Robotics integrators and university groups need a small four-wheeled rover as a moving base for research in sand-floored test halls. It carries the customer's instruments over loose sand and stones, then drives back along concrete aisles. It must turn on the spot on both surfaces.

It must sense obstacles ahead, beside and behind. A person standing next to it must be able to stop the drive even if the software has hung. The battery must be changeable with the instruments still in place. Fine sand, dust and dew must stay out of the drives and electronics.

Two people lift the rover by its sides, without payload. Site accessories clamp to 20 mm aluminium profile with 6 mm slots, so each side must offer such a length. A recovery line needs a place to tie on.

The maker is a small sheet-metal and machining shop. It can build simple welding and drilling jigs, but it can't pay for moulds or press tools.

| Target or limit | Value |
|---|---|
| Yearly volume | 40 |
| Payload on top | 5 kg |
| Instrument fixing | M5 threads, 50 mm grid, over 200 x 150 mm |
| Instrument supply | 22.2 V nominal, 2 A, and Ethernet, by M12 A-coded 8-pole plug |
| Speed | about 1 m/s |
| Running time | 2 h |
| Slope on sand | 10 degrees |
| Creep on that slope, power off | 0.15 m/s at most |
| Length x width x height | 720 x 550 x 400 mm at most |
| Mass without payload | 22 kg at most |
| Clearance between the wheels | 45 mm anywhere, 90 mm over the middle 250 mm |

The designer's answer:

**What the wheels must do**

I expect about 18 kg empty and work with 24 kg loaded, which is 59 N a wheel.

- Level sand: drag of 0.16 of the weight at a 95 mm radius takes 0.9 N m a wheel.
- 10 degrees of sand: the slope adds 59 N x sin 10° x 0.095 m = 1.0 N m, so 1.9 N m in all.
- Turning on the spot on concrete: with side friction of 0.57, 33.6 N x 225/210 x 0.095 m gives about 3.4 N m.
- The same turn with only two diagonal wheels bearing: about 6.8 N m for a moment.

The turn sizes the drive, not the slope.

**Turning and ground clearance**

1. *Skid steering.* The two sides run at different speeds. The alternative is four steered wheels. A 190 x 76 mm tyre sweeps a 205 mm circle, so two of them within the 550 mm limit leave 140 mm of body at each axle. Skid steering leaves a tray 300 mm wide. The price is the 3.4 N m turn.

2. *No suspension.* Sprung arms would keep all four wheels loaded, but each drive would then need a moving joint sealed against sand. I bolt the drives to a rigid tray and use soft, foam-filled tyres. The motors must therefore survive the two-wheel case.

3. *190 mm tyres.* The drive's 68 mm flanges need a box that reaches 42 mm below the axle. With the axle at 95 mm, 53 mm remains. A 170 mm tyre would leave 43 mm and miss the target. Between the axle boxes the belly rises to 108 mm.

**One drive at each wheel**

4. *Four inboard gearmotors.* One motor a side with a chain would have to deliver 6.8 N m steadily for the turn, and the chain would need its own sand-tight case. A 45 mm planetary gearmotor is 131 mm long with its encoder. Two fit back to back across the tray with 18 mm between them.

5. *71:1, 4 N m rated.* At 100 rpm a 190 mm tyre runs at 1.0 m/s. The driver limits current to 7 A in hardware, about 8 N m, which covers the 6.8 N m case.

6. *The wheel has its own bearings.* Two 6002 bearings sit 21 mm apart, and the wheel's middle lies 39.5 mm from the inner one. With two wheels bearing, 118 N of weight puts 222 N on the outer bearing. A side drag of 67 N at 95 mm adds 303 N. The total of 525 N is well below the bearing's static rating of about 2.8 kN. The gearbox shaft enters a keyed socket in the C45 stub axle and carries torque only. The motor plate floats until its screws are tight, so the socket centres the gearbox.

7. *Key and hub.* At 8 N m the key pushes with 1.33 kN on 1.5 x 12 mm of the 6061 hub, or 74 MPa. 6061-T6 yields at about 240 MPa, so that is safe.

8. *Sand at the axle.* A lip seal runs on a hardened ring, and the hub's skirt overlaps the bearing housing by 5 mm.

9. *Clamped tyres.* Skid turns drag the tyres sideways and there is no air pressure to hold the beads. A screwed ring clamps each bead to a rim turned from cast nylon. A steel ring under the wheel screws spreads their load, so that the nylon creeps less; whether they stay tight is to be tested.

**A tray with a hood over it**

10. *Aluminium tray.* The floor pan, side plates and cross members are 5052 sheet, welded, about 2.5 kg. The same sheet thicknesses in steel would add about 5 kg and take the rover to 23 kg, over the limit.

11. *Hood.* A 2 mm body comes down over the tray with 2 mm of room. Its end skirts squeeze 3 mm foam to 2 mm, and sponge cord fills the side laps. Each axle box has a drain valve at its lowest point.

12. *Deck.* A 6 mm 6061 plate carries twenty M5 threads on the 50 mm grid. Its own screws are countersunk, so instruments lie flat. Flush plugs shut unused threads.

**Battery from the side**

13. *Side hatch.* A top-loaded pack would mean removing the instruments. The tyres leave 260 mm between them, so a pack 150 mm wide slides out through the right side, below the rail. Flared guides lead it onto a blind-mate connector.

14. *22.2 V, 18 Ah.* This is 400 Wh, or 200 W for two hours. Level sand takes 4 x 0.9 N m x 10.5 rad/s = 38 W at the wheels. Onboard computing and sensors take 14 W and the payload up to 44 W. The pack feeds the payload socket at its own voltage, through the main switch and a fuse, which is 2 A in the model and must become 3 A.

**Stopping**

15. *Two independent contacts.* One contact of the stop button drops the drive relay and the other drops the brake relays. Each cuts the motors without software, while the computer stays on.

16. *Shorted motors instead of parking brakes.* On a hard 10 degree slope each wheel is driven by 1.0 N m, or 14 mN m at the motor. That takes 0.53 A through about 3 ohms, which the motor generates at a rover speed of 0.08 m/s. The rover creeps, but it doesn't run away.

**Rails and sensing**

17. *Side rails.* A 20 mm slotted profile, 445 mm long, runs along each side on two bent stays. It takes accessories, serves as a lifting hold, and has a plate with an 8 mm eye at the nose.

18. *Sensors.* A depth camera looks ahead. A laser scanner stands at each rail's tail end under a printed guard, where it sees to the side and rear. It also looks forward between the guard's cheeks, each of which hides about 20 degrees.

**Making 40 a year**

- Tray, body, stays, cradle: laser-cut and bent 5052. Tray and body are welded; the body is painted.
- Deck and its bright edges: 6061, milled and anodised.
- Housings, motor plates, hubs, axles, spacers, rims: turned from bar or tube.
- Hatches, end caps, nose housing, tail mount, pods: sintered PA12, which gives hollow shapes without moulds.
- Rails and their blocks: sawn, then tapped or drilled.
- Gaskets: laser-cut self-adhesive foam.
- Boards: three kinds with one 86 x 86 mm outline, varnished against dew.
- Bought: gearmotors, bearings, seals, tyres, battery and dock, computer, router, camera, scanners, antennas, switches, sockets and connectors.

**Cables**

- Motor leads rise from each axle box to that axle's driver board.
- Most of the harness between the bays runs through two clips on the left, away from the battery's path.
- Scanners plug into sealed M8 sockets. Board plugs are keyed.

**Assembly**

1. Press in spacers, nuts and standoffs; weld the tray; snap in the drain valves.
2. Build each bearing unit and gearmotor, and join them through the side plate with sealant on both its faces.
3. Fit hubs, battery cradle, boards, router and computer.
4. Complete the body on the bench, lower it, and connect its leads through the opening under the deck.
5. Fit stays, side cords, blocks, rails and pods.
6. Build and mount the wheels.
7. Slide in the battery; fit hatches, deck and antennas.

**Check against the brief**

- Payload and fixing grid: met; 200 x 150 mm between outer threads. 5 kg midway between the deck's screw rows, 214 mm apart, stresses it to about 2 MPa, against a yield of 240 MPa.
- Instrument supply: missed as drawn, and to be tested once the fuses are changed. The M12 socket is in the tail. A fuse should carry only about 75% of its rating steadily, so the model's 2 A fuse gives 1.5 A, which is 0.5 A too little; a 3 A fuse is good for 2.25 A. The 5 A fuse ahead of the main switch gives 3.75 A for a 4 A rail and must be sized anew too, together with the switch's plug, whose contacts are rated at only 5 A. As a 3 A fuse would let a single 2 A contact be overloaded, each pole of the supply is on two of the socket's contacts. The instruments' plug must be wired to both contacts of each pole too, or a single one could still be overloaded.
- Speed: met by calculation at 22.2 V, about 1 m/s; it falls somewhat as the pack empties.
- Running time: to be tested; frequent turning on concrete will shorten it.
- Slope: met by calculation, 1.9 of 4 N m; grip on loose sand to be tested.
- Creep: 0.08 m/s calculated, to be tested. There is no holding brake, so the rover must be chocked on a slope.
- Size: met, 640 x 497 x 347 mm over tyres, ring screws and antennas.
- Mass: about 18 kg estimated, to be weighed.
- Clearance: 53 mm at the axle boxes and 108 mm in the middle on unloaded tyres. That leaves 8 mm for the tyres to flatten under load, to be tested.
- Turning on the spot: to be tested; the torque on sand has yet to be worked out. On an uneven floor, 6.8 of 8 N m is a thin margin, and it is the price of leaving out suspension. This stays open: side friction above 0.67 would stall the drives, and the gearbox's maker must confirm 8 N m. Failing either, a stronger gearmotor is needed.
- Software-free stop: provided in the wiring, to be tested. The button is at the tail, 248 mm above the floor; if people can't reach it in time, a higher one must be added.
- Obstacle sensing: not yet shown ahead, where the camera's field and nearest range must be checked; missed beside and behind, where it is met only in part. The scanners look level, about 250 mm above the floor, so lower things beside and behind go unseen, and the rover could back into someone's foot. Guards, antennas and the left scanner's lead leave blind sectors, and a tall payload can add more. Before release, short-range distance sensors must be added low on both sides and at the tail, to cover the blind sectors too; their number and reach have to be worked out, and they cost more sealed leads and a little running time.
- Sand and dew: to be tested.
- Battery change: met with instruments in place, though four hatch screws need a key. Fuses lie under the deck, so changing one means lifting the deck with its payload.
- Profile and tie point: provided on both sides; lifting by the rails and the pull on the eye are to be tested.
- Volume: no piece made here needs a mould or press tool.

The model doesn't yet include the low distance sensors and larger fuses needed before release.

design.py (build123d, millimetres) builds the pieces and their assembly, and ends with product, the parts list, where each made piece names the folder of its shop programs. Its other words: bodies: what moves as one, the first standing still; joins: how the copies of a body hold; joints: a tree, each at 0 in the pose drawn; holds_by: the pair that keeps a setting, or hand, or load; rolls: how it runs on the floor; cables: drawn only; order: each copy with the way it comes from, and how far; show: about six seconds of the product at work; along: threaded on before the wire is fixed; carries: the load of its use; yearly: how many are made in a year; spec: the ratings, loads, sizes and flows of such a product; drives: what moves each axis; tools: tool points with their payload. Part 1 of 3:

FILE: design.py
"""Four-wheeled, skid-steered research rover. +x is the nose, +y its left side, z is up from the floor."""

import math

from build123d import *


# ---- Running gear
WHEELBASE, TRACK = 450, 420
TYRE_D, TYRE_W, SHOULDER_R = 190, 76, 20
AXLE_X, AXLE_Z = WHEELBASE / 2, TYRE_D / 2
TREAD_T, SIDEWALL_T = 6, 3
TREAD_BLOCKS, TREAD_DEEP, TREAD_GAP, TREAD_ROW = 48, 2.5, 2.4, 18
RIM_D, RIM_W, RIM_WALL = 126, 66, 3
BEAD_T, BEAD_SQUEEZE = 4, 0.5  # room between rim flange and ring, and the bead's squeeze on each face
RING_D, RING_BORE, RING_PCD, RING_SCREWS = 135, 104, 120, 10
RING_SLOT_W, RING_SLOT_ARC = 4, 14
DISH_D, DISH_WALL, DISH_R, WEB_T, RING_PILOT, RIM_VENT = 100, 7, 1.5, 4, 2, 4
RIM_MOUTH, RIM_MOUTH_L, RING_CORE, RING_CORE_L = 112, 13, 2.4, 11  # for the rings' tapping screws
WHEEL_PCD, WHEEL_SPIGOT, CLAMP_D = 32, 20, 44
RIM_BORE, RIM_PILOT, DISH_FLOOR = WHEEL_SPIGOT + 0.2, RING_BORE - 0.6, CLAMP_D + 2

# ---- Sheet metal and printed walls
THICK, THICK_R = 3, 4  # tray, stays and cradle, with their inside bend radius
THIN, THIN_R = 2, 2  # body and inner pieces
PRINT_WALL = 2.5
FOAM_T, LAP = 3, 2  # gasket foam, and the gap that squeezes it by a third
CLEAR = {2.5: 2.9, 3: 3.4, 4: 4.5, 5: 5.5}  # clearance holes
PITCH = {2.5: 0.45, 3: 0.5, 4: 0.7, 5: 0.8, 6: 1}
WASHER = {4: (9, 4.3, 0.8), 5: (10, 5.3, 1)}  # ISO 7089: outside, bore, thickness
LOCK_WASHER = (8.8, 5.1, 1.6)  # DIN 7980, M5
CLINCH = {4: (5.4, 7.9), 5: (6.4, 8.7)}  # self-clinching nuts: hole, body
STANDOFF_HOLE = 4.2

# ---- Tray; heights are from the floor
TRAY_Y, BELLY_Z = 150, 108
PAN_BEVEL = 2  # the pan's ends lie flush with the side plates' slopes, as a seat for the skirts' gaskets
PAN_R, PLATE_R = 37, 42  # from the axle to the pan's mid-plane and to the side plate's edge
SILL, EAR = (100, 151), (144, 195)  # the side plate's upper edge: under the hatch, behind the stays
CROSS_X, CROSS_Z, CROSS_FLANGE = (84, 190), SILL[1], 18
DRAIN_HOLE = 10  # at the lowest point of each axle box

# ---- Wheel drive; z runs outward from the tray's wall
GEARBOX_D, GEARBOX_L, MOTOR_D, MOTOR_L, ENCODER_L = 45, 50, 45, 67, 14
MOTOR_PILOT, MOTOR_PILOT_H, MOTOR_PCD = 25, 2, 35
PILOT_BORE, MOTOR_SINK = MOTOR_PILOT + 0.05, 9
SHAFT_D, SHAFT_L, SHAFT_KEY_Z = 12, 22, 12  # from the gearbox's face
FLANGE_D, FLANGE_T, FLANGE_PCD, SPIGOT_D, SPIGOT_L = 68, 5, 56, 46, 4.5
MOTOR_PLATE_T, RECESS = 7, 2
RECESS_D = SPIGOT_D + 0.4  # the plate floats until its screws are tight, so that the axle's socket centres the gearbox
MOTOR_Z = -THICK - MOTOR_PLATE_T
HOUSING_D, HOUSING_L = 42, 56
BEARING_BORE, BEARING_D, BEARING_W, BEARING_RING = 15, 32, 9, 20.4  # 6002-2RS
INNER_Z, SPACER_L, SPACER_D, SLEEVE_BORE = 16, 12, 19, 28
SPACER_PLAY, SPACER_EDGE = 0.2, 0.3
OUTER_Z = INNER_Z + BEARING_W + SPACER_L
SHOULDER_Z = OUTER_Z + BEARING_W
BORE_GROOVE, BORE_GROOVE_W, BORE_CLIP_T = 33.7, 1.3, 1.2  # DIN 472, 32
SEAL_RING_D, SEAL_RING_L = 20, 13  # a hardened inner ring: the seal runs on it, and its end is the hub's shoulder
SEAL_D, SEAL_W = 28, 6
HEAD_D, AXLE_START, SOCKET_END, END_TAP = 20, -6, 13, 13
CHIP_GROOVE, CHIP_GROOVE_W, SOCKET_DRILL = 16.4, 2.5, 11.7  # at the socket's floor, where its keyway runs out
RELIEF, SEAT_RAMP = (2, 0.2), 1.5  # the grinding relief's width and depth; the length of the bearings' lead-in
STUB_D, HUB_Z, HUB_FACE_Z, HUB_END = 12, SHOULDER_Z + SEAL_RING_L, 70, 80
SEAT_END = HUB_Z - 1  # short of the hub, so that the end screw clamps hub, ring, bearings and spacer against the axle's head
AXLE_END = HUB_END - 0.5
HUB_D, SKIRT_BORE, SKIRT_L, HUB_EDGE = 50, 44, 8, 0.3
KEY_W, KEY_L, KEY_SHAFT, KEY_HUB = 4, 16, 2.5, 1.8  # DIN 6885 A
KEY_Z = (HUB_Z + HUB_END) / 2
WHEEL_Z = TRACK / 2 - TRAY_Y
SLIP = 0.03  # off a shaft that slides into its bore
LEAD_IN = 0.5

# ---- Body
BODY_X, BODY_Y, BODY_TOP = 217, TRAY_Y + LAP + THIN, 225
HEM, ARCH = (108, 142), (129, 163)  # the side's lower edge: under the hatch, over the wheels
SKIRT_R, SKIRT_TIP = PLATE_R + LAP + THIN / 2, 270  # over each axle box: from the axle to its mid-plane, and where it ends
SKIRT_GASKET_L, SKIRT_GASKET_W, CORD_D, CORD_IN = 75, 12, 3, 3  # the side's sealing cord lies so far inside the lap
OPENING_X, OPENING_Y = (-163, 120), 84  # under the deck, over the fuses and the body's plugs
PORT_X, PORT_Z = 80, (152, 204)  # behind each hatch
END_SCREWS = [(y, z) for y in (-70, 70) for z in (186, 210)]
PANEL_Z, PANEL_PITCH = 198, 45  # the row of controls and cable bushes at the tail
BUSH_HOLE, BUSH_BORE = 25, 21  # the panel's plug passes

# ---- Deck, its bright edges and the caps that carry them round the ends
DECK_TOP, DECK_T, DECK_Y, EDGE_X, EDGE_Y, EDGE_R = 238, 6, 116, 135, 138, 12
EDGE_H = DECK_TOP - BODY_TOP
LEDGE_H, LEDGE_Y = EDGE_H - DECK_T, 98
SEAM = 0.3
DECK_SCREWS = [(x, y) for x in (-125, 0, 125) for y in (-107, 107)]
DECK_SINK = 11.2  # ISO 10642, M5
EDGE_SCREW_X, EDGE_SCREW_Y, EDGE_TAP = 90, 124, 7
RIB_PITCH, RIB_COUNT, GROOVE_W, GROOVE_DEEP = 12.5, 20, 3, 0.8
GRID, GRID_X, GRID_Y = 50, 5, 4  # payload threads, each shut by a flush plug until it is used
PAYLOAD_HOLES = [((i - (GRID_X - 1) / 2) * GRID, (j - (GRID_Y - 1) / 2) * GRID) for i in range(GRID_X) for j in range(GRID_Y)[::(-1) ** i]]
CAP_OUTER = [(EDGE_X, EDGE_Y), (168, EDGE_Y), (208, 88)]
CAP_INNER = [(EDGE_X, DECK_Y), (158, DECK_Y), (186, 81)]
CAP_LEDGE = 8
CAP_SCREWS = [(150, -126), (150, 126), (196, -55), (196, 55)]
WINDOW_T = 5
GASKET_W, GASKET_T = 11, 10  # the deck squeezes it to 7

# ---- Side hatches
HATCH_OUTLINE = [(110, 143), (146, 185), (146, 212)]
HATCH_T, PANEL_T, PANEL_X, PANEL_SPAN = 24, 29, 93, (146, 208)
GRIP_X, GRIP_Z, GRIP_T = 76, 174, 19
HATCH_UPPER, HATCH_LOWER, HATCH_SINK = (130, 197), (102, 161), 7
HATCH_GASKET_W, WASHER_WELL = 5, 9.8

# ---- Nose housing and tail mount
END_Y, END_SPAN, END_R, END_POST = 110, (175, 221), 3.5, 13
NOSE_DEEP, NOSE_BEVEL, TAIL_DEEP, POST_FLOOR = 36, (12, 26), 45, 4
CAMERA, CAMERA_HOLES, CAMERA_X = (86, 32), (80, 26), 16
LENS_D, LENS_L, LENS_PITCH = 14, 18, 50
GLASS_D, GLASS_T = 20, 1
AERIAL_X, AERIAL_Y, GNSS_Y = 247, 84, 54
AERIAL_PAD, AERIAL_WALL, SMA_DEEP = 28, 5, 14  # the roof is thicker round each socket
KNUCKLE, WHIP_L, WHIP_D, WHIP_LEAN = 16, 107, 11, 8
GNSS_D, GNSS_L, GNSS_KNEE, GNSS_LEAN = 16, 28, 26, 15
SMA_D, SMA_HOLE, SMA_OUT, SMA_NUT, SMA_FLAT = 6.35, 6.5, 8.5, 2.5, 2.7  # SMA, 1/4-36, with a flat so far from its axis
JACK_X, JACK_HOLE, JACK_DEEP, JACK_PLUG_L, JACK_REACH = 236, 10.2, 15, 43, 39.5  # M8 sockets for the scanners, and how far their plugs stand out
STOP_X, STOP_Y, STOP_HOLE, STOP_NOTCH = 240, -PANEL_PITCH / 2, 16.2, (9.8, 1.7)  # on the roof, in an IEC 60947-5-1 hole with its key notch
ROOF_RIB_W, ROOF_RIB_H = 6, 6.5  # under the tail mount's roof, clear of the gasket and above the bushes
SWITCH_HOLE, SWITCH_WALL, SWITCH_SEAL_T, SWITCH_SEAL_GAP = 20, 1.5, 0.6, 0.5
CHARGE_HOLE, PAYLOAD_HOLE = 12.2, 16.2

# ---- Rails, their stays and the tail pods
RAIL, RAIL_X, RAIL_Y, RAIL_Z = 20, (-205, 240), 195, 225
RAIL_SLOT = [(3.1, 10), (3.1, 8.4), (5.5, 8.4), (5.5, 6.6), (2.9, 4)]  # half a groove of series 20, slot 6
RAIL_LIP, RAIL_CORE, RAIL_CORNER, RAIL_TAP = 1.6, 4.2, 1.5, 14
BLOCK_X, BLOCK_SCREWS = (150, 205), (165, 177)
STAY_TOP, STAY_LEG_W, STAY_RELIEF = RAIL_Z - 1.5 * RAIL, 16, (15, 32)
STAY_SCREWS = [(136, 138), (157, 177), (173, 177)]  # foot, then the two that also clamp the body
STAY_KNEE = ((STAY_SCREWS[1][0] + STAY_SCREWS[2][0]) / 2, STAY_SCREWS[1][1])
SIDE_HOLE = 6  # in the body, for the upper stay screws
BOSS_D, BOSS_TIGHT, BOSS_FLANGE, BOSS_FLANGE_T, BOSS_LEAD = 11, 0.08, 14, 2, 0.8  # the stays' knurled spacers in the side plates
STAY_PROUD, FOOT_PROUD = LAP - 0.2, LAP + THIN  # the upper ones leave room for the body's coat
TETHER_EYE, TETHER_DROP = 8, 17
POD_SCREWS, POD_SCREW_DROP, POD_PLATE_T = (-185, -157), 22, 6
POD_FOOT, POD_FOOT_H = 52, 26
POD_GUARD = [(10, 10), (10, 38), (-25, 38), (-25, 56), (34, 56), (65, 20), (65, 10)]  # from the middle of the rail's tail end
POD_GUARD_W, POD_CHEEK, POD_SEAT_T, SCANNER_AT = 40, 6, 4, (-26, 10)
POD_THROAT_R, POD_TOE, POD_TOE_X = 10, (55, 72), 65
POD_LEAD_Z, POD_TUNNEL = 47, (16, 13)  # a scanner's plug passes straight through the guard
POD_EXIT, POD_NOTCH = (36, 38), 5  # and its lead is then laid into the inner cheek
POD_WINDOW = (16, 31)  # the scanner looks ahead between the cheeks
SCANNER_D, SCANNER_H, SCANNER_HOLES = 44, 26, 28

# ---- Battery and electronics
BATTERY = (150, 170, 48)  # 6S4P of 21700 cells
CRADLE_Z = CROSS_Z + THICK
PACK_PLAY = 1  # to each guide and lip
GUIDE_Y, GUIDE_H, LIP_Y, LIP_W = (-80, 45), 41, -40, 15
FLARE_L, FLARE_ANGLE, FLARE_Z = 22, 20, 8  # the guides' mouths gather 8 a side
RAMP_Y, RAMP_L, RAMP_ANGLE = -129, 16, 15  # the tongue's tip lies below the port's sill
EAR_X, EAR_YS, EAR_W, EAR_END = 96, (-117, 66), 18, 8
BACK_W, BACK_H = 112, 56
DOCK, DOCK_FLANGE, DOCK_T, DOCK_NOSE, DOCK_TAIL, DOCK_PITCH, DOCK_Z = (24, 12), (44, 18), 6, 12, 13, 34, 20
BACK_Y = BATTERY[1] / 2 + DOCK_T
HANDLE_W, HANDLE_H, HANDLE_FOOT, HANDLE_SCREW_X, HANDLE_Z, HANDLE_TAP = 90, 20, 20, 57, 13, 8
PAD, PAD_X, PAD_T, PAD_GAP = (30, 18), 22, 4, 3  # the right hatch presses the pack home through them
PAD_SEAT = GRIP_T - PRINT_WALL
HANDLE_Y = BODY_Y + PAD_SEAT - PAD_GAP
CLIP_X, CLIP_Z, CLIP_D, CLIP_T, CLIP_REACH, STUD_L = 36, 185, 16, 1.4, 16, 15
ROOF_CLIP_XS, ROOF_CLIP_Y = (-110, -25, 60), 93
BAY_X, BOARD_PITCH = 144, 96
BOARD, BOARD_T, BOARD_HOLES, BOARD_HOLE, BOARD_R, STANDOFF_L = (86, 86), 1.6, (68, 78), 3.2, 3, 10
BOARD_Z = CROSS_Z - THIN + STANDOFF_L
ROUTER, ROUTER_HOLES = (76, 58), (68, 50)
BUFFER, BUFFER_TAP, BUFFER_HOLES, COMPUTER_STANDOFF = 15, 4, (60, 78), 8
COMPUTER, COMPUTER_HOLES = (85, 56), (58, 49)
COMPUTER_AT, COMPUTER_HOLES_X = (10, -20), 10  # its middle from the buffers', and its holes' from its own
COMPUTER_PLATE, COMPUTER_PLATE_AT = (98, 96), (11, -2)
# Keyed connectors: length, width, height of the socket, height with its plug, amperes
CONNECTORS = {"XT60": (15.6, 8.2, 16, 24, 60), "XT30": (10.2, 5.2, 10.5, 19, 30), "VH2": (7.9, 8.5, 9.4, 16.5, 10), "VH3": (11.8, 8.5, 9.4, 16.5, 10), "MF10": (18.6, 7.4, 9.9, 17.6, 5),
              "XH4": (12.4, 5.8, 7, 10, 3), "XH6": (17.4, 5.8, 7, 10, 3), "PH2": (5.9, 4.5, 6, 8, 2), "PH4": (9.9, 4.5, 6, 8, 2), "PHD16": (18, 5, 6.5, 9, 3)}
# Their pins: pitch, count along, rows, hole in the board
CONNECTOR_PINS = {"XT60": (7.2, 2, 1, 4.5), "XT30": (5, 2, 1, 1.8), "VH2": (3.96, 2, 1, 1.7), "VH3": (3.96, 3, 1, 1.7), "MF10": (3, 5, 2, 1.02),
                  "XH4": (2.5, 4, 1, 0.95), "XH6": (2.5, 6, 1, 0.95), "PH2": (2, 2, 1, 0.75), "PH4": (2, 4, 1, 0.75), "PHD16": (2, 8, 2, 0.75)}
# Their places on the boards: kind, x, y, turn. Sockets of one kind carry the same thing
POWER_SOCKETS = {
    "J1": ("XT60", -35, 21, 90),  # battery dock
    "J2": ("XT30", -24, -28, 0),  # nose driver
    "J3": ("XT30", -11, -28, 180),  # tail driver
    "J4": ("MF10", 0, 37, 0),  # tail panel
    "J5": ("PH2", 38, 11, 90),  # router
    "J6": ("VH3", 18, -37, 0),  # computer
    "J7": ("XH6", 28, 0, 0),  # controller
}
DRIVER_SOCKETS = {
    "J1": ("XT30", -37, -14, 90),  # supply
    "J2": ("VH2", 37, 22, 90),  # motors
    "J3": ("VH2", 37, -22, -90),
    "J4": ("XH4", 38, 8, 90),  # encoders
    "J5": ("XH4", 38, -8, 90),
    "J6": ("PHD16", -37, 10, 90),  # controller
}
CONTROL_SOCKETS = {
    "J1": ("XH6", -30, -16, 90),  # power board
    "J2": ("PHD16", 4, 33, 0),  # nose driver
    "J3": ("PHD16", -30, 12, 90),  # tail driver
    "J4": ("PH4", 30, 16, 90),  # computer
}

UP = (Align.CENTER, Align.CENTER, Align.MIN)
DOWN = (Align.CENTER, Align.CENTER, Align.MAX)
SIDES = (1, -1)


def mirrored(points):
    """A half outline at x > 0, continued back along x < 0."""
    return [*points, *[(-x, y) for x, y in reversed(points)]]


def across(points):
    """A half outline at y > 0, continued back along y < 0."""
    return [*points, *[(x, -y) for x, y in reversed(points)]]


def corners(size):
    return [(sx * size[0] / 2, sy * size[1] / 2) for sx in SIDES for sy in SIDES]


def bolt_circle(pcd, count=4, start=45):
    return [(pcd / 2 * math.cos(a), pcd / 2 * math.sin(a)) for a in (math.radians(start + k * 360 / count) for k in range(count))]


def outline(points, radius=0):
    """A closed outline with rounded corners."""
    with BuildSketch() as sketch:
        with BuildLine():
            Polyline(*points, close=True)
        make_face()
        if radius:
            fillet(sketch.vertices(), radius)
    return sketch.sketch


def bent_section(points, thickness, radius):
    """The section of a bent sheet whose mid-plane runs through the points."""
    with BuildSketch() as sketch:
        with BuildLine():
            FilletPolyline(*points, radius=radius + thickness / 2)
        trace(line_width=thickness)
    return sketch.sketch


def ring_edges(part, d, z):
    """The round edges of that diameter at that height."""
    return [e for e in part.edges().filter_by(GeomType.CIRCLE) if abs(2 * e.radius - d) < 0.01 and (e.arc_center - Vector(0, 0, z)).length < 0.01]


# ================================================================ Wheel (z outward from the tyre's middle)
def tyre_section(inset):
    """The tyre's outer section, with its tread face moved in by inset."""
    r, w, seat = TYRE_D / 2 - inset, TYRE_W / 2 - inset, RIM_W / 2 + BEAD_SQUEEZE
    with BuildSketch() as section:
        add(outline(across([(RIM_D / 2, seat), (RING_D / 2 + 0.5, seat), (RING_D / 2 + 3, w), (r, w)])))
        fillet(section.vertices().group_by(Axis.X)[-1], SHOULDER_R - inset)
    return section.sketch


def tread_groove(z0, z1):
    """One cross groove between two places across the tread."""
    with BuildPart() as groove:
        with BuildSketch(Plane.XZ):
            with Locations((TYRE_D / 2 - SHOULDER_R + 6, min(z0, z1))):
                Rectangle(SHOULDER_R, abs(z1 - z0), align=Align.MIN)
            add(tyre_section(TREAD_DEEP - 0.3), mode=Mode.SUBTRACT)
        extrude(amount=TREAD_GAP / 2, both=True)
    return groove.part


def make_tyre():
    inside, bead = TYRE_D / 2 - TREAD_T, RIM_W / 2 - BEAD_T - BEAD_SQUEEZE
    with BuildPart() as tyre:
        with BuildSketch(Plane.XZ):
            add(tyre_section(0))
            add(outline(across([(RIM_D / 2, bead), (RING_D / 2 + 3, bead), (RING_D / 2 + 6, TYRE_W / 2 - SIDEWALL_T - 1), (inside, bead - SIDEWALL_T + 1)])), mode=Mode.SUBTRACT)
            with Locations((TYRE_D / 2, 0)), GridLocations(0, TREAD_ROW, 1, 2):
                Rectangle(2 * TREAD_DEEP, TREAD_GAP, mode=Mode.SUBTRACT)
        revolve(axis=Axis.Z)
        half_block = Rot(0, 0, 180 / TREAD_BLOCKS)  # the middle row is staggered
        grooves = [half_block * tread_groove(-TREAD_ROW / 2, TREAD_ROW / 2), *[tread_groove(s * TREAD_ROW / 2, s * TYRE_W / 2) for s in SIDES]]
        with PolarLocations(0, TREAD_BLOCKS):
            add(grooves, clean=False, mode=Mode.SUBTRACT)
    return tyre.part


def make_tyre_foam():
    with BuildPart() as foam:
        Cylinder(TYRE_D / 2 - TREAD_T, RIM_W - 2 * (BEAD_T + RIM_WALL))
        Hole(RIM_D / 2)
    return foam.part


def make_rim():
    """A dished web in a barrel, whose two flanges back the beads."""
    r, w, dish, web = RIM_D / 2, RIM_W / 2, DISH_D / 2, HUB_FACE_Z - WHEEL_Z
    seat, bends = w - BEAD_T, [(dish, w - DISH_WALL), (DISH_FLOOR / 2, web + WEB_T)]
    with BuildPart() as rim:
        with BuildSketch(Plane.XZ) as section:
            add(outline([(RIM_BORE / 2, web), (r - RIM_WALL, web), (r - RIM_WALL, RIM_MOUTH_L - w), (RIM_MOUTH / 2, RIM_MOUTH_L - w), (RIM_MOUTH / 2, -w),
                         *across([(r, -w), (r, -seat), (RING_D / 2, -seat), (RING_D / 2, RIM_WALL - seat), (r, RIM_WALL - seat)]),
                         (RIM_PILOT / 2, w), (RIM_PILOT / 2, w + RING_PILOT), (dish, w + RING_PILOT), *bends, (RIM_BORE / 2, web + WEB_T)]))
            fillet([section.vertices().sort_by_distance(bend)[0] for bend in bends], DISH_R)
        revolve(axis=Axis.Z)
        for d, z in ((RIM_BORE, web), (RIM_MOUTH, -w), (RIM_D, -w), (RIM_D, w)):
            chamfer(ring_edges(rim, d, z), LEAD_IN)
        with Locations(*bolt_circle(WHEEL_PCD)):
            Hole(CLEAR[5] / 2)
        for face in (Plane.XY.offset(w), Plane.XY.rotated((180, 0, 0)).offset(w)):
            with Locations(face), PolarLocations(RING_PCD / 2, RING_SCREWS):
                Cylinder(RING_CORE / 2, RING_CORE_L, align=DOWN, mode=Mode.SUBTRACT)
        Cylinder(RIM_VENT / 2, RING_D, rotation=(90, 0, 0), mode=Mode.SUBTRACT)  # the tyre breathes here
    return rim.part


def make_bead_ring():
    step = 360 / RING_SCREWS
    with BuildPart() as ring:
        with BuildSketch():
            Circle(RING_D / 2)
            Circle(RING_BORE / 2, mode=Mode.SUBTRACT)
            with PolarLocations(RING_PCD / 2, RING_SCREWS):
                Circle(CLEAR[3] / 2, mode=Mode.SUBTRACT)
            for k in range(RING_SCREWS):
                SlotArc(CenterArc((0, 0), RING_PCD / 2 - 2, (k + 0.5) * step - RING_SLOT_ARC / 2, RING_SLOT_ARC), RING_SLOT_W, mode=Mode.SUBTRACT)
        extrude(amount=THICK)
    return ring.part


def make_clamp_ring():
    """It spreads the wheel screws' load, so that the rim doesn't creep under them."""
    with BuildPart() as ring:
        with BuildSketch():
            Circle(CLAMP_D / 2)
            Circle((WHEEL_SPIGOT + 0.5) / 2, mode=Mode.SUBTRACT)
            with Locations(*bolt_circle(WHEEL_PCD)):
                Circle(CLEAR[5] / 2, mode=Mode.SUBTRACT)
        extrude(amount=THICK)
    return ring.part


def make_axle_end_washer():
    """The wheel passes over it."""
    with BuildPart() as washer:
        Cylinder((WHEEL_SPIGOT - 1) / 2, THICK, align=UP)
        Hole(CLEAR[5] / 2)
    return washer.part


# ================================================================ Wheel drive (z outward from the tray's wall, +x up)
def make_bearing_housing():
    with BuildPart() as housing:
        Cylinder(HOUSING_D / 2, HOUSING_L, align=UP)
        Cylinder(FLANGE_D / 2, FLANGE_T, align=UP)
        Cylinder((SPIGOT_D - SLIP) / 2, SPIGOT_L, align=DOWN)
        Hole(SEAL_D / 2)
        with Locations((0, 0, SHOULDER_Z)):
            Cylinder(BEARING_D / 2, SHOULDER_Z + SPIGOT_L, align=DOWN, mode=Mode.SUBTRACT)
        with Locations((0, 0, INNER_Z)):
            Cylinder(BORE_GROOVE / 2, BORE_GROOVE_W, align=DOWN, mode=Mode.SUBTRACT)
        for d, z in ((SPIGOT_D - SLIP, -SPIGOT_L), (BEARING_D, -SPIGOT_L), (FLANGE_D, 0), (FLANGE_D, FLANGE_T), (HOUSING_D, HOUSING_L), (SEAL_D, HOUSING_L)):
            chamfer(ring_edges(housing, d, z), LEAD_IN)
        with Locations(*bolt_circle(FLANGE_PCD)):
            Hole(CLEAR[5] / 2)
    return housing.part


def make_motor_plate():
    """z = 0 is the gearbox's face."""
    with BuildPart() as plate:
        Cylinder(FLANGE_D / 2, MOTOR_PLATE_T, align=UP)
        with Locations((0, 0, MOTOR_PLATE_T)):
            CounterBoreHole(PILOT_BORE / 2, RECESS_D / 2, RECESS)
        for d, z in ((FLANGE_D, 0), (FLANGE_D, MOTOR_PLATE_T), (RECESS_D, MOTOR_PLATE_T), (PILOT_BORE, 0)):
            chamfer(ring_edges(plate, d, z), LEAD_IN)
        with Locations(*bolt_circle(FLANGE_PCD)):
            Hole(2.5)  # M5
        with Locations((0, 0, MOTOR_PLATE_T - RECESS)), Locations(*bolt_circle(MOTOR_PCD)):
            CounterSinkHole(CLEAR[4] / 2, MOTOR_SINK / 2, counter_sink_angle=90)
    return plate.part


def key_seat(d, z):
    """The floor of a parallel key's seat in a shaft of that diameter."""
    with BuildSketch(Plane.YZ.offset(d / 2 - KEY_SHAFT)) as seat:
        with Locations((0, z)):
            SlotOverall(KEY_L, KEY_W, rotation=90)
    return seat.sketch


def make_stub_axle():
    stub = STUB_D - SLIP
    with BuildPart() as axle:
        with BuildSketch(Plane.XZ):
            add(outline([(0, AXLE_START), (HEAD_D / 2, AXLE_START), (HEAD_D / 2, INNER_Z), (BEARING_BORE / 2, INNER_Z),
                         (BEARING_BORE / 2, SEAT_END - SEAT_RAMP), (BEARING_BORE / 2 - LEAD_IN, SEAT_END), (stub / 2, SEAT_END), (stub / 2, AXLE_END), (0, AXLE_END)]))
            with Locations((BEARING_BORE / 2 - RELIEF[1], INNER_Z)):
                Rectangle(1, RELIEF[0], align=Align.MIN, mode=Mode.SUBTRACT)
        revolve(axis=Axis.Z)
        with Locations((0, 0, SOCKET_END)):  # H7 socket for the gearbox's shaft
            Cylinder(SHAFT_D / 2, SOCKET_END - AXLE_START, align=DOWN, mode=Mode.SUBTRACT)
            Cylinder(CHIP_GROOVE / 2, CHIP_GROOVE_W, align=DOWN, mode=Mode.SUBTRACT)
            Cone(SOCKET_DRILL / 2, 0, SOCKET_DRILL / 2 * math.tan(math.radians(20)), align=UP, mode=Mode.SUBTRACT)
        for d, z in ((HEAD_D, AXLE_START), (SHAFT_D, AXLE_START), (stub, AXLE_END)):
            chamfer(ring_edges(axle, d, z), LEAD_IN)
        with Locations((0, 0, SOCKET_END)):  # its keyway, DIN 6885
            Box(SHAFT_D / 2 + KEY_HUB, KEY_W, SOCKET_END - AXLE_START, align=(Align.MIN, Align.CENTER, Align.MAX), mode=Mode.SUBTRACT)
        with Locations((0, 0, AXLE_END)):  # M5 for the end screw
            Cylinder(2.5, END_TAP, align=DOWN, mode=Mode.SUBTRACT)
            Cylinder((5 - PITCH[5]) / 2, END_TAP + 3, align=DOWN, mode=Mode.SUBTRACT)
        extrude(key_seat(STUB_D, KEY_Z), amount=STUB_D, mode=Mode.SUBTRACT)
    return axle.part


def make_inner_spacer():
    with BuildPart() as spacer:
        Cylinder(SPACER_D / 2, SPACER_L, align=UP)
        Hole((BEARING_BORE + SPACER_PLAY) / 2)
        chamfer(spacer.edges().filter_by(GeomType.CIRCLE), SPACER_EDGE)
    return spacer.part


def make_outer_spacer():
    with BuildPart() as spacer:
        Cylinder((BEARING_D - SPACER_PLAY) / 2, SPACER_L, align=UP)
        Hole(SLEEVE_BORE / 2)
        chamfer(spacer.edges().filter_by(GeomType.CIRCLE), SPACER_EDGE)
    return spacer.part


def make_hub():
    """z = 0 bears on the seal's ring."""
    face, end = HUB_FACE_Z - HUB_Z, HUB_END - HUB_Z
    with BuildPart() as hub:
        with BuildSketch(Plane.XZ):
            add(outline([(STUB_D / 2, 0), (SKIRT_BORE / 2, 0), (SKIRT_BORE / 2, -SKIRT_L), (HUB_D / 2, -SKIRT_L), (HUB_D / 2, face),
                         (WHEEL_SPIGOT / 2, face), (WHEEL_SPIGOT / 2, end), (STUB_D / 2, end)]))
        revolve(axis=Axis.Z)
        for d, z in ((SKIRT_BORE, -SKIRT_L), (HUB_D, -SKIRT_L), (HUB_D, face), (WHEEL_SPIGOT, end)):
            chamfer(ring_edges(hub, d, z), LEAD_IN)
        chamfer(ring_edges(hub, STUB_D, 0), HUB_EDGE)
        Box(STUB_D / 2 + KEY_HUB, KEY_W, end, align=(Align.MIN, Align.CENTER, Align.MIN), mode=Mode.SUBTRACT)
        with Locations(*bolt_circle(WHEEL_PCD)):
            Hole(2.5)  # M5
    return hub.part


# ================================================================ Tray (x and heights as on the rover)
def tray_line(r):
    """Half the tray's lower outline, at r from the axle: belly, ramp, axle box, end wall."""
    flat, belly = r * math.tan(math.radians(22.5)), BELLY_Z + PLATE_R - r
    return [(AXLE_X - flat - (belly - AXLE_Z + r), belly), (AXLE_X - flat, AXLE_Z - r), (AXLE_X + flat, AXLE_Z - r), (AXLE_X + r, AXLE_Z - flat)]


def slope_z(x, r):
    """The height at x of the 45 degree slope that passes over the axle at r."""
    return AXLE_Z + r * math.sqrt(2) - (x - AXLE_X)


PAN_TIP = AXLE_X + PAN_R + THICK / 2


def make_floor_pan(bevel=PAN_BEVEL):
    half = [*tray_line(PAN_R), (AXLE_X + PAN_R, slope_z(PAN_TIP, PLATE_R) + PAN_BEVEL)]
    with BuildPart() as pan:
        extrude(Plane.XZ * bent_section(mirrored(half[::-1]), THICK, THICK_R), amount=TRAY_Y - THICK, both=True)
        with Locations(*mirrored([(AXLE_X, 0)])), Locations((0, 0, AXLE_Z - PAN_R)):
            Cylinder(DRAIN_HOLE / 2, 2 * THICK, mode=Mode.SUBTRACT)
        if bevel:
            chamfer([e for e in pan.edges().group_by(Axis.Z)[-1] if abs(e.center().X) > PAN_TIP - 0.1], bevel)
    return pan.part


def make_side_plate():
    """Flat on XY, with y as the height."""
    end, wall = AXLE_X + PLATE_R, BODY_X - THIN - LAP
    with BuildPart() as plate:
        extrude(outline(mirrored([*tray_line(PLATE_R), (end, slope_z(end, PLATE_R)), (wall, slope_z(wall, PLATE_R)), (wall, EAR[1]), EAR, SILL]), 6), amount=THICK, dir=(0, 0, 1))
        with Locations((AXLE_X, AXLE_Z), (-AXLE_X, AXLE_Z)):
            Hole((SPIGOT_D + 0.3) / 2)
            with Locations(*bolt_circle(FLANGE_PCD)):
                Hole(CLEAR[5] / 2)
        with Locations(*mirrored(STAY_SCREWS)):
            Hole(BOSS_D / 2)
    return plate.part


def threaded_spacer(proud):
    """Pressed through a side plate from inside, up to its flange at z = 0."""
    with BuildPart() as spacer:
        Cylinder(BOSS_FLANGE / 2, BOSS_FLANGE_T, align=DOWN)
        Cylinder((BOSS_D + BOSS_TIGHT) / 2, THICK + proud, align=UP)  # knurled
        chamfer(spacer.edges().group_by(Axis.Z)[-1], BOSS_LEAD)
        Hole(2.5)  # M5
    return spacer.part


def make_stay_spacer():
    with BuildPart() as spacer:
        add(threaded_spacer(STAY_PROUD))
    return spacer.part


def make_foot_spacer():
    with BuildPart() as spacer:
        add(threaded_spacer(FOOT_PROUD))
    return spacer.part


def make_side_gasket():
    """Sponge cord, rolled into the lap from below once the body is screwed on; y is the height."""
    half = [(x - CORD_IN * math.tan(math.radians(22.5)), z + CORD_IN) for x, z in (HEM, ARCH)]
    with BuildPart() as cord:
        with BuildLine() as path:
            FilletPolyline(*mirrored([(BODY_X - THIN - LAP, ARCH[1] + CORD_IN), *half[::-1]]), radius=3 * CORD_D)
        with BuildSketch(Plane(path.line @ 0, z_dir=path.line % 0)):
            Circle(CORD_D / 2)
        sweep(path=path.line)
    return cord.part


BOARD_POSTS = [(x, y + row) for row in (-BOARD_PITCH, 0) for x, y in corners(BOARD_HOLES)]  # in a bay's frame: x outward from its middle
ROUTER_POSTS = [(x, y + BOARD_PITCH) for x, y in corners(ROUTER_HOLES)]
BUFFER_POSTS = [(x, y + BOARD_PITCH) for x, y in corners(BUFFER_HOLES)]
CRADLE_POSTS = [[(EAR_X - BAY_X, end * y) for y in EAR_YS] for end in SIDES]  # in the nose bay, in the tail bay


def make_cross_member():
    """The floor of a bay, with z = 0 on top."""
    inner, outer = CROSS_X[0] - BAY_X + THIN / 2, CROSS_X[1] - BAY_X - THIN / 2
    with BuildPart() as member:
        section = bent_section([(inner, -CROSS_FLANGE), (inner, -THIN / 2), (outer, -THIN / 2), (outer, -CROSS_FLANGE)], THIN, THIN_R)
        extrude(Plane.XZ * section, amount=TRAY_Y - THICK, both=True)
        with Locations(*BOARD_POSTS, *ROUTER_POSTS):
            Hole(STANDOFF_HOLE / 2)
        with Locations(*BUFFER_POSTS, *CRADLE_POSTS[0], *CRADLE_POSTS[1]):
            Hole(CLINCH[4][0] / 2)
    return member.part


def make_battery_cradle():
    """z = 0 is the face that the battery lies on; it slides in along +y."""
    bend, floor_z = THICK / 2 + THICK_R, -THICK / 2
    guide, lip, back = BATTERY[0] / 2 + PACK_PLAY + THICK / 2, BATTERY[2] + PACK_PLAY + THICK / 2, BACK_Y + THICK / 2
    side, flare, ramp = guide - bend, math.radians(FLARE_ANGLE), math.radians(RAMP_ANGLE)
    with BuildPart() as cradle:
        with BuildSketch() as floor:
            add(outline(mirrored([(side - 1, RAMP_Y + 2), (side - 1, back - bend - 2)])))
            with Locations(*[(0, y) for y in EAR_YS]):
                RectangleRounded(2 * (EAR_X + EAR_END), EAR_W, 6)
            with Locations(*mirrored([(EAR_X, y) for y in EAR_YS])):
                Circle(CLEAR[4] / 2, mode=Mode.SUBTRACT)
        extrude(amount=-THICK)
        tongue = bent_section([(RAMP_Y + 4, floor_z), (RAMP_Y, floor_z), (RAMP_Y - RAMP_L * math.cos(ramp), floor_z - RAMP_L * math.sin(ramp))], THICK, THICK_R)
        extrude(Plane.YZ * tongue, amount=side - 1, both=True)
        guides = bent_section(mirrored([(guide, GUIDE_H), (guide, floor_z)]), THICK, THICK_R)
        extrude(Plane.XZ.offset(-GUIDE_Y[0]) * guides, amount=GUIDE_Y[1] - GUIDE_Y[0], dir=(0, 1, 0))
        for s in SIDES:
            hook = bent_section([(s * guide, GUIDE_H - 1), (s * guide, lip), (s * (guide - LIP_W), lip)], THICK, THICK_R)
            extrude(Plane.XZ.offset(-LIP_Y) * hook, amount=GUIDE_Y[1] - LIP_Y, dir=(0, 1, 0))
            knee = GUIDE_Y[0] - THICK
            mouth = bent_section([(s * guide, GUIDE_Y[0] + 1), (s * guide, knee), (s * (guide + FLARE_L * math.sin(flare)), knee - FLARE_L * math.cos(flare))], THICK, THICK_R)
            extrude(Pos(0, 0, FLARE_Z) * mouth, amount=GUIDE_H - FLARE_Z, dir=(0, 0, 1))
        wall = bent_section([(back - 2 * bend, floor_z), (back, floor_z), (back, BACK_H)], THICK, THICK_R)
        extrude(Plane.YZ * wall, amount=BACK_W / 2, both=True)
        fillet(cradle.edges().filter_by(Axis.Y).group_by(Axis.Z)[-1], 5)
        with BuildSketch(Plane.XZ.offset(-BACK_Y)):
            with Locations(*mirrored([(CLIP_X, CLIP_Z - CRADLE_Z)])):
                Circle(2.5)  # M5 studs for the harness clips
            with Locations((0, DOCK_Z)):
                RectangleRounded(*[v + 0.6 for v in DOCK], 2)
                with GridLocations(DOCK_PITCH, 0, 2, 1):
                    Circle(CLEAR[3] / 2)
        extrude(amount=THICK, dir=(0, 1, 0), mode=Mode.SUBTRACT)
    return cradle.part


def make_battery_handle():
    """It stays on the pack and reaches out through the right port; the origin is the middle of the pack's underside."""
    foot, bar = -BATTERY[1] / 2 - THIN / 2, THIN / 2 - HANDLE_Y
    with BuildPart() as handle:
        section = bent_section(mirrored([(HANDLE_W / 2 + HANDLE_FOOT, foot), (HANDLE_W / 2, foot), (HANDLE_W / 2, bar)]), THIN, THIN_R)
        extrude(Pos(0, 0, HANDLE_Z) * section, amount=HANDLE_H / 2, both=True)
        fillet([e for e in handle.edges().filter_by(Axis.Y) if abs(e.center().X) > HANDLE_SCREW_X], 4)
        with Locations(Plane.XZ), Locations(*mirrored([(HANDLE_SCREW_X, HANDLE_Z)])):
            Hole(CLEAR[4] / 2)
    return handle.part


def make_battery_pad():
    with BuildPart() as pad:
        with BuildSketch():
            RectangleRounded(*PAD, 4)
        extrude(amount=PAD_T)
    return pad.part


def make_computer_plate():
    with BuildPart() as plate:
        with BuildSketch():
            with Locations(COMPUTER_PLATE_AT):
                RectangleRounded(*COMPUTER_PLATE, 5)
            with Locations(*corners(BUFFER_HOLES)):
                Circle(CLEAR[4] / 2, mode=Mode.SUBTRACT)
            with Locations(COMPUTER_AT), Locations((COMPUTER_HOLES_X, 0)), Locations(*corners(COMPUTER_HOLES)):
                Circle(STANDOFF_HOLE / 2, mode=Mode.SUBTRACT)
        extrude(amount=THIN)
    return plate.part


def board_outline(sockets):
    """The outline that the three boards share, with the holes for one board's sockets."""
    with BuildSketch() as sketch:
        RectangleRounded(*BOARD, BOARD_R)
        with Locations(*corners(BOARD_HOLES)):
            Circle(BOARD_HOLE / 2, mode=Mode.SUBTRACT)
        for kind, x, y, turn in sockets.values():
            pitch, count, rows, hole = CONNECTOR_PINS[kind]
            with Locations(Pos(x, y) * Rot(0, 0, turn)), GridLocations(pitch, pitch, count, rows):
                Circle(hole / 2, mode=Mode.SUBTRACT)
    return sketch.sketch


def make_power_board():
    with BuildPart() as board:
        extrude(board_outline(POWER_SOCKETS), amount=BOARD_T)
    return board.part


def make_driver_board():
    with BuildPart() as board:
        extrude(board_outline(DRIVER_SOCKETS), amount=BOARD_T)
    return board.part


def make_controller_board():
    with BuildPart() as board:
        extrude(board_outline(CONTROL_SOCKETS), amount=BOARD_T)
    return board.part


# ================================================================ Body and deck
BUSHES = [(1, 0), (-1, -PANEL_PITCH), (-1, 0), (-1, PANEL_PITCH)]  # end, y


def make_body():
    """Roof and sides; x, y and heights as on the rover. The end walls are welded in between them."""
    knee = BODY_TOP - THIN - THIN_R - 1
    with BuildPart() as body:
        roof = bent_section(mirrored([(BODY_Y - THIN / 2, knee), (BODY_Y - THIN / 2, BODY_TOP - THIN / 2)]), THIN, THIN_R)
        extrude(Plane.YZ * roof, amount=BODY_X, both=True)
        with BuildSketch(Plane.XZ.offset(BODY_Y - THIN), Plane.XZ.offset(-BODY_Y)) as flank:
            add(outline(mirrored([HEM, ARCH, (BODY_X, ARCH[1]), (BODY_X, knee)])))
            fillet(flank.vertices().filter_by_position(Axis.Y, 0, ARCH[1]).filter_by_position(Axis.X, -ARCH[0], ARCH[0]), 4)
            with Locations((0, sum(PORT_Z) / 2)):
                RectangleRounded(2 * PORT_X, PORT_Z[1] - PORT_Z[0], 3, mode=Mode.SUBTRACT)
            with Locations(*mirrored(STAY_SCREWS[1:])):
                Circle(SIDE_HOLE / 2, mode=Mode.SUBTRACT)
            with Locations(*mirrored([HATCH_UPPER, HATCH_LOWER])):
                Circle(CLINCH[4][0] / 2, mode=Mode.SUBTRACT)
        extrude(amount=THIN, dir=(0, -1, 0))
        with BuildSketch(Plane.XY.offset(BODY_TOP)):
            with Locations((sum(OPENING_X) / 2, 0)):
                RectangleRounded(OPENING_X[1] - OPENING_X[0], 2 * OPENING_Y, 15)
            with Locations(*DECK_SCREWS):
                Circle(CLINCH[5][0] / 2)
            with Locations(*corners((2 * EDGE_SCREW_X, 2 * EDGE_SCREW_Y))):
                Circle(CLEAR[4] / 2)
            with Locations(*mirrored(CAP_SCREWS)):
                Circle(2)
        extrude(amount=-THIN, mode=Mode.SUBTRACT)
    return body.part


def make_end_wall():
    """The nose's wall with its skirt; x, y and heights as on the rover. Its edge follows the body's inside, so that the seam is shut all round."""
    wall = BODY_X - THIN / 2
    with BuildPart() as end:
        section = bent_section([(SKIRT_TIP, slope_z(SKIRT_TIP, SKIRT_R)), (wall, slope_z(wall, SKIRT_R)), (wall, BODY_TOP - THIN)], THIN, THIN_R)
        extrude(Plane.XZ * section, amount=BODY_Y - THIN, both=True)
        fillet(end.edges().filter_by(Axis.X).group_by(Axis.Z)[-1], THIN_R)
        with Locations(Plane.YZ), Locations(*END_SCREWS):
            Hole(CLINCH[4][0] / 2)
        with Locations(Plane.YZ), Locations((0, PANEL_Z)), GridLocations(PANEL_PITCH, 0, 3, 1):
            Hole(BUSH_HOLE / 2)
    return end.part


def make_skirt_gasket():
    """Under a skirt, on the edges of the side plates and the pan; x runs up the slope from the tip."""
    wide, up_slope = 2 * (BODY_Y - THIN), (Align.MIN, Align.CENTER)
    with BuildPart() as gasket:
        with BuildSketch():
            Rectangle(SKIRT_GASKET_L, wide, align=up_slope)
            with Locations((SKIRT_GASKET_W, 0)):
                RectangleRounded(SKIRT_GASKET_L, wide - 2 * SKIRT_GASKET_W, 6, align=up_slope, mode=Mode.SUBTRACT)
        extrude(amount=FOAM_T)
    return gasket.part


def cap_opening(inset):
    """The outline of what lies inside an end cap, inset from the cap's rim."""
    with BuildSketch() as opening:
        add(outline(across([(0, DECK_Y), *CAP_INNER[1:]])))
        fillet(opening.vertices().filter_by_position(Axis.X, EDGE_X, BODY_X), 12)
        if inset:
            offset(amount=-inset)
        with Locations((EDGE_X, 0)):
            Rectangle(BODY_X, 2 * BODY_Y, align=(Align.MIN, Align.CENTER), mode=Mode.INTERSECT)
    return opening.sketch


def make_deck():
    """z = 0 is its underside; its tail runs on into the tail cap."""
    with BuildPart() as deck:
        with BuildSketch():
            Rectangle(2 * EDGE_X, 2 * (DECK_Y - SEAM))
            add(cap_opening(SEAM), rotation=180)
        extrude(amount=DECK_T)
        with Locations((0, 0, DECK_T)), GridLocations(RIB_PITCH, 0, RIB_COUNT, 1):
            Box(GROOVE_W, 2 * DECK_Y, GROOVE_DEEP, align=DOWN, mode=Mode.SUBTRACT)
        with Locations((0, 0, DECK_T)), Locations(*DECK_SCREWS):
            CounterSinkHole(CLEAR[5] / 2, DECK_SINK / 2, counter_sink_angle=90)
        with Locations(*PAYLOAD_HOLES):
            Hole(2.5)  # M5
    return deck.part


def make_deck_edge():
    """The left edge; y = 0 is the riser beside the deck, z = 0 the body's top."""
    ledge, out = LEDGE_Y - DECK_Y, EDGE_Y - DECK_Y
    with BuildPart() as edge:
        with BuildSketch(Plane.YZ) as section:
            add(outline([(ledge, 0), (out, 0), (out, EDGE_H), (0, EDGE_H), (0, LEDGE_H), (ledge, LEDGE_H)]))
            fillet(section.vertices().group_by(Axis.X)[-1].sort_by(Axis.Y)[-1], EDGE_R)
        extrude(amount=EDGE_X - SEAM, both=True)
        with Locations(*[(x, y - DECK_Y) for x, y in DECK_SCREWS if y > 0]):
            Hole(CLEAR[5] / 2)
        with Locations(*mirrored([(EDGE_SCREW_X, EDGE_SCREW_Y - DECK_Y)])):  # M4 from below
            Cylinder(2, EDGE_TAP, align=UP, mode=Mode.SUBTRACT)
            Cylinder((4 - PITCH[4]) / 2, EDGE_TAP + 3, align=UP, mode=Mode.SUBTRACT)
    return edge.part


def make_end_cap():
    """The nose cap; z = 0 is the body's top."""
    with BuildPart() as cap:
        with BuildSketch() as plan:
            add(outline(across(CAP_OUTER)))
            fillet(plan.vertices().filter_by_position(Axis.X, EDGE_X + 1, BODY_X), 34)
        extrude(amount=EDGE_H, dir=(0, 0, 1))
        fillet([e for e in cap.edges().group_by(Axis.Z)[-1] if e.center().X > EDGE_X + 1], EDGE_R)
        extrude(Pos(0, 0, LEDGE_H) * cap_opening(0), amount=DECK_T, dir=(0, 0, 1), mode=Mode.SUBTRACT)
        extrude(cap_opening(CAP_LEDGE), amount=LEDGE_H, dir=(0, 0, 1), mode=Mode.SUBTRACT)
        with BuildSketch():  # hollow under the rim
            add(cap_opening(-15))
            add(cap_opening(-PRINT_WALL), mode=Mode.SUBTRACT)
            with Locations((EDGE_X, 0)):
                Rectangle(2 * PRINT_WALL, 2 * BODY_Y, mode=Mode.SUBTRACT)
            with Locations(*CAP_SCREWS):
                Rectangle(18, 18, mode=Mode.SUBTRACT)
        extrude(amount=LEDGE_H + 1.5, dir=(0, 0, 1), mode=Mode.SUBTRACT)
        with Locations(*CAP_SCREWS):
            Cylinder(1.4, 9.5, align=UP, mode=Mode.SUBTRACT)
    return cap.part


def make_nose_window():
    """The dark panel that fills the nose cap."""
    with BuildPart() as window:
        with BuildSketch():
            add(cap_opening(SEAM))
            with Locations((EDGE_X, 0)):
                Rectangle(2 * SEAM, 2 * BODY_Y, mode=Mode.SUBTRACT)
        extrude(amount=WINDOW_T, dir=(0, 0, 1))
    return window.part


def make_deck_gasket():
    size = (OPENING_X[1] - OPENING_X[0] + 4, 2 * OPENING_Y + 4)
    with BuildPart() as gasket:
        with BuildSketch():
            RectangleRounded(size[0] + 2 * GASKET_W, size[1] + 2 * GASKET_W, 17 + GASKET_W)
            RectangleRounded(*size, 17, mode=Mode.SUBTRACT)
        extrude(amount=GASKET_T)
    return gasket.part


def make_hatch():
    """y is the height, z runs outward from the body's side."""
    port, middle, back = (2 * PORT_X, PORT_Z[1] - PORT_Z[0]), sum(PORT_Z) / 2, LAP + PRINT_WALL
    with BuildPart() as hatch:
        extrude(outline(mirrored(HATCH_OUTLINE), 6), amount=HATCH_T, dir=(0, 0, 1))
        fillet(hatch.edges().group_by(Axis.Z)[-1], 2)
        with BuildSketch():
            with Locations((0, sum(PANEL_SPAN) / 2)):
                RectangleRounded(2 * PANEL_X, PANEL_SPAN[1] - PANEL_SPAN[0], 6)
        extrude(amount=PANEL_T)
        chamfer(hatch.edges().group_by(Axis.Z)[-1], 3)
        with BuildSketch(Plane.XY.offset(GRIP_T)):  # finger grip, open downward
            with Locations((0, GRIP_Z)):
                RectangleRounded(2 * GRIP_X, 60, 6, align=(Align.CENTER, Align.MAX))
        extrude(amount=PANEL_T, mode=Mode.SUBTRACT)
        with BuildSketch(Plane.XY.offset(back)):  # the hollow, round the screws' posts
            add(outline(mirrored(HATCH_OUTLINE), 6))
            offset(amount=-PRINT_WALL)
            with Locations(*mirrored([HATCH_UPPER, HATCH_LOWER])):
                Circle(WASHER_WELL / 2 + PRINT_WALL, mode=Mode.SUBTRACT)
        extrude(amount=GRIP_T - PRINT_WALL - back, dir=(0, 0, 1), mode=Mode.SUBTRACT)
        with BuildSketch(Plane.XY.offset(back)):
            with Locations((0, (GRIP_Z + PANEL_SPAN[1]) / 2)):
                RectangleRounded(2 * PANEL_X - 10, PANEL_SPAN[1] - GRIP_Z - 7, 3)
        extrude(amount=PANEL_T - PRINT_WALL - back, mode=Mode.SUBTRACT)
        with BuildSketch():
            with Locations((0, middle)):
                RectangleRounded(*port, 3)
        extrude(amount=back, mode=Mode.SUBTRACT)
        with BuildSketch():
            with Locations((0, middle)):
                RectangleRounded(*[v + 2 * HATCH_GASKET_W + 2 for v in port], 4 + HATCH_GASKET_W)
        extrude(amount=LAP, mode=Mode.SUBTRACT)
        with Locations(*mirrored([HATCH_UPPER])):
            Hole(CLEAR[4] / 2)
        with Locations((0, 0, HATCH_T)), Locations(*mirrored([HATCH_LOWER])):
            CounterBoreHole(CLEAR[4] / 2, WASHER_WELL / 2, HATCH_T - HATCH_SINK)
    return hatch.part


def make_hatch_gasket():
    port = (2 * PORT_X, PORT_Z[1] - PORT_Z[0])
    with BuildPart() as gasket:
        with BuildSketch():
            RectangleRounded(*[v + 2 * HATCH_GASKET_W for v in port], 3 + HATCH_GASKET_W)
            RectangleRounded(*port, 3, mode=Mode.SUBTRACT)
        extrude(amount=FOAM_T)
    return gasket.part


def end_housing(plan):
    """A shell on the body's end wall, which is x = 0, where its posts stand while its rim presses the gasket; heights as on the rover."""
    deep = max(x for x, y in plan)
    with BuildPart() as housing:
        with BuildSketch(Plane.XY.offset(END_SPAN[0])) as shape:
            add(outline(across(plan)))
            fillet(shape.vertices().filter_by_position(Axis.X, 1, deep), 8)
        extrude(amount=END_SPAN[1] - END_SPAN[0], dir=(0, 0, 1))
        fillet([e for k in (0, -1) for e in housing.edges().group_by(Axis.Z)[k] if e.center().X > 1], END_R)
        offset(amount=-PRINT_WALL, openings=housing.faces().sort_by(Axis.X)[0])
        split(bisect_by=Plane.YZ.offset(LAP), keep=Keep.TOP)
        with BuildSketch(Plane.YZ):
            with Locations(*END_SCREWS):
                Circle(END_POST / 2)
        extrude(amount=deep - 1)
        with Locations(Plane.YZ.offset(deep)), Locations(*END_SCREWS):
            CounterBoreHole(CLEAR[4] / 2, WASHER_WELL / 2, deep - POST_FLOOR)
    return housing.part


def make_end_gasket():
    """y is the height; the cable bushes lie in its window."""
    with BuildPart() as gasket:
        with BuildSketch():
            with Locations((0, PANEL_Z)):
                RectangleRounded(2 * END_Y, END_SPAN[1] - END_SPAN[0], END_R)
                SlotCenterToCenter(2 * PANEL_PITCH, BUSH_HOLE + 5, mode=Mode.SUBTRACT)
            with Locations(*END_SCREWS):
                Circle((END_POST + 0.5) / 2, mode=Mode.SUBTRACT)
        extrude(amount=FOAM_T)
    return gasket.part

def make_nose_housing():
    with BuildPart() as housing:
        add(end_housing([(0, END_Y), (NOSE_DEEP - NOSE_BEVEL[0], END_Y), (NOSE_DEEP, END_Y - NOSE_BEVEL[1])]))
        with Locations(Plane.YZ.offset(CAMERA_X)), Locations((0, PANEL_Z)):  # the camera's posts and its eyes
            with Locations(*corners(CAMERA_HOLES)):
                Cylinder(2.8, NOSE_DEEP - CAMERA_X - 1, align=UP)
                Cylinder(0.9, 7, align=UP, mode=Mode.SUBTRACT)
            with GridLocations(LENS_PITCH, 0, 2, 1):
                Cylinder(LENS_D / 2 + 0.4, NOSE_DEEP, align=UP, mode=Mode.SUBTRACT)
                with Locations((0, 0, NOSE_DEEP - CAMERA_X)):
                    Cylinder(GLASS_D / 2 + SEAM, GLASS_T, align=DOWN, mode=Mode.SUBTRACT)
    return housing.part


AERIALS = (-AERIAL_Y, AERIAL_Y, GNSS_Y)


def make_tail_mount():
    """Drawn as if on the nose: it is turned half round, so that its y is the rover's -y."""
    roofs = [Plane.XY.offset(END_SPAN[1]).shift_origin((AERIAL_X - BODY_X, -y, END_SPAN[1])) for y in AERIALS]
    with BuildPart() as mount:
        add(end_housing([(0, END_Y), (TAIL_DEEP, END_Y)]))
        with BuildSketch(Plane.YZ.offset(POST_FLOOR)):  # a rib from post to post carries the roof when the stop button is struck
            with Locations((0, END_SPAN[1] - PRINT_WALL)):
                Rectangle(2 * max(y for y, z in END_SCREWS), ROOF_RIB_H, align=(Align.CENTER, Align.MAX))
            with Locations(*END_SCREWS):
                Circle(WASHER_WELL / 2, mode=Mode.SUBTRACT)
        extrude(amount=ROOF_RIB_W)
        with Locations(*roofs), Locations((0, 0, -AERIAL_WALL)):
            Cylinder(AERIAL_PAD / 2, AERIAL_WALL - 2, align=UP)
        with BuildSketch(*roofs):  # a flat keeps each socket from turning
            Circle(SMA_HOLE / 2)
            with Locations((-SMA_FLAT - 0.1, 0)):
                Rectangle(SMA_HOLE, SMA_HOLE, align=(Align.MAX, Align.CENTER), mode=Mode.SUBTRACT)
        extrude(amount=-AERIAL_WALL, mode=Mode.SUBTRACT)
        with BuildSketch(Plane.XY.offset(END_SPAN[1])):  # the stop button's hole
            with Locations((STOP_X - BODY_X, -STOP_Y)):
                Circle(STOP_HOLE / 2)
                Rectangle(*STOP_NOTCH, align=(Align.MAX, Align.CENTER))
        extrude(amount=-PRINT_WALL, mode=Mode.SUBTRACT)
        for y, d in ((PANEL_PITCH, SWITCH_HOLE), (0, PAYLOAD_HOLE), (-PANEL_PITCH, CHARGE_HOLE)):
            with Locations(Plane.YZ.offset(TAIL_DEEP)), Locations((y, PANEL_Z)):
                Cylinder(d / 2, 2 * PRINT_WALL, mode=Mode.SUBTRACT)
        with Locations(Plane.YZ.offset(TAIL_DEEP - SWITCH_WALL)), Locations((PANEL_PITCH, PANEL_Z)):  # thinner where the switch's wings catch
            Cylinder(SWITCH_HOLE / 2 + 3, PRINT_WALL, align=DOWN, mode=Mode.SUBTRACT)
        with Locations(Plane.XZ.offset(END_Y), Plane.XZ.offset(-END_Y)), Locations((JACK_X - BODY_X, PANEL_Z)):
            Cylinder(JACK_HOLE / 2, 2 * PRINT_WALL, mode=Mode.SUBTRACT)
    return mount.part


# ================================================================ Rails and pods
def make_rail():
    """z runs from the tail end to the nose end."""
    long = RAIL_X[1] - RAIL_X[0]
    with BuildPart() as rail:
        with BuildSketch():
            RectangleRounded(RAIL, RAIL, RAIL_CORNER)
            with PolarLocations(0, 4):
                add(outline(mirrored(RAIL_SLOT)), mode=Mode.SUBTRACT)
            Circle(RAIL_CORE / 2, mode=Mode.SUBTRACT)
        extrude(amount=long)
        with Locations((0, 0, long)):  # M5
            Cylinder(2.5, RAIL_TAP, align=DOWN, mode=Mode.SUBTRACT)
    return rail.part


def make_rail_block():
    """x = 0 is its inner end; the cross holes take a pod's lower screws."""
    with BuildPart() as block:
        Box(BLOCK_X[1] - BLOCK_X[0], RAIL, RAIL, align=(Align.MIN, Align.CENTER, Align.CENTER))
        with Locations(*[(x - BLOCK_X[0], 0) for x in BLOCK_SCREWS]):
            Hole(CLEAR[5] / 2)
        with Locations(Plane.XZ), Locations(*[(-x - BLOCK_X[0], RAIL - POD_SCREW_DROP) for x in POD_SCREWS]):
            Hole(2.5)  # M5
    return block.part


def make_left_stay():
    """At the nose's left and the tail's right. y = 0 lies on the body's side; x and heights as on the rover."""
    reach, foot = RAIL_Y + RAIL / 2 - BODY_Y, Vector(STAY_SCREWS[0])
    with BuildPart() as stay:
        section = bent_section([(THICK / 2, ARCH[1]), (THICK / 2, STAY_TOP - THICK / 2), (reach, STAY_TOP - THICK / 2)], THICK, THICK_R)
        extrude(Plane.YZ.offset(BLOCK_X[0]) * section, amount=BLOCK_X[1] - BLOCK_X[0], dir=(1, 0, 0))
        with BuildSketch(Plane.XY.offset(STAY_TOP)):  # the shelf narrows over the tyre
            add(outline([(BLOCK_X[1], reach), (BLOCK_X[1] - STAY_RELIEF[0], reach), (BLOCK_X[1], reach - STAY_RELIEF[1])]))
        extrude(amount=THICK, dir=(0, 0, -1), mode=Mode.SUBTRACT)
        fillet(stay.edges().filter_by(Axis.Z).group_by(Axis.Y)[-1], 4)
        fillet(stay.edges().filter_by(Axis.Y).group_by(Axis.Z)[0].sort_by(Axis.X)[-1], 6)
        with BuildSketch(Plane.XZ):  # the slanted leg
            SlotCenterPoint((foot + Vector(STAY_KNEE)) / 2, foot, STAY_LEG_W)
        extrude(amount=THICK, dir=(0, 1, 0))
        with Locations(Plane.XZ), Locations(*STAY_SCREWS):
            Hole(CLEAR[5] / 2)
        with Locations(*[(x, RAIL_Y - BODY_Y, STAY_TOP) for x in BLOCK_SCREWS]):
            Hole(CLEAR[5] / 2)
    return stay.part


def make_right_stay():
    with BuildPart() as stay:
        add(mirror(make_left_stay(), about=Plane.XZ, mode=Mode.PRIVATE))
    return stay.part


def make_tether_plate():
    with BuildPart() as plate:
        with BuildSketch():
            with Locations((0, RAIL / 2)):
                RectangleRounded(RAIL, RAIL + TETHER_DROP, 3, align=(Align.CENTER, Align.MAX))
            Circle(CLEAR[5] / 2, mode=Mode.SUBTRACT)
            with Locations((0, -TETHER_DROP)):
                Circle(TETHER_EYE / 2, mode=Mode.SUBTRACT)
        extrude(amount=THICK)
    return plate.part
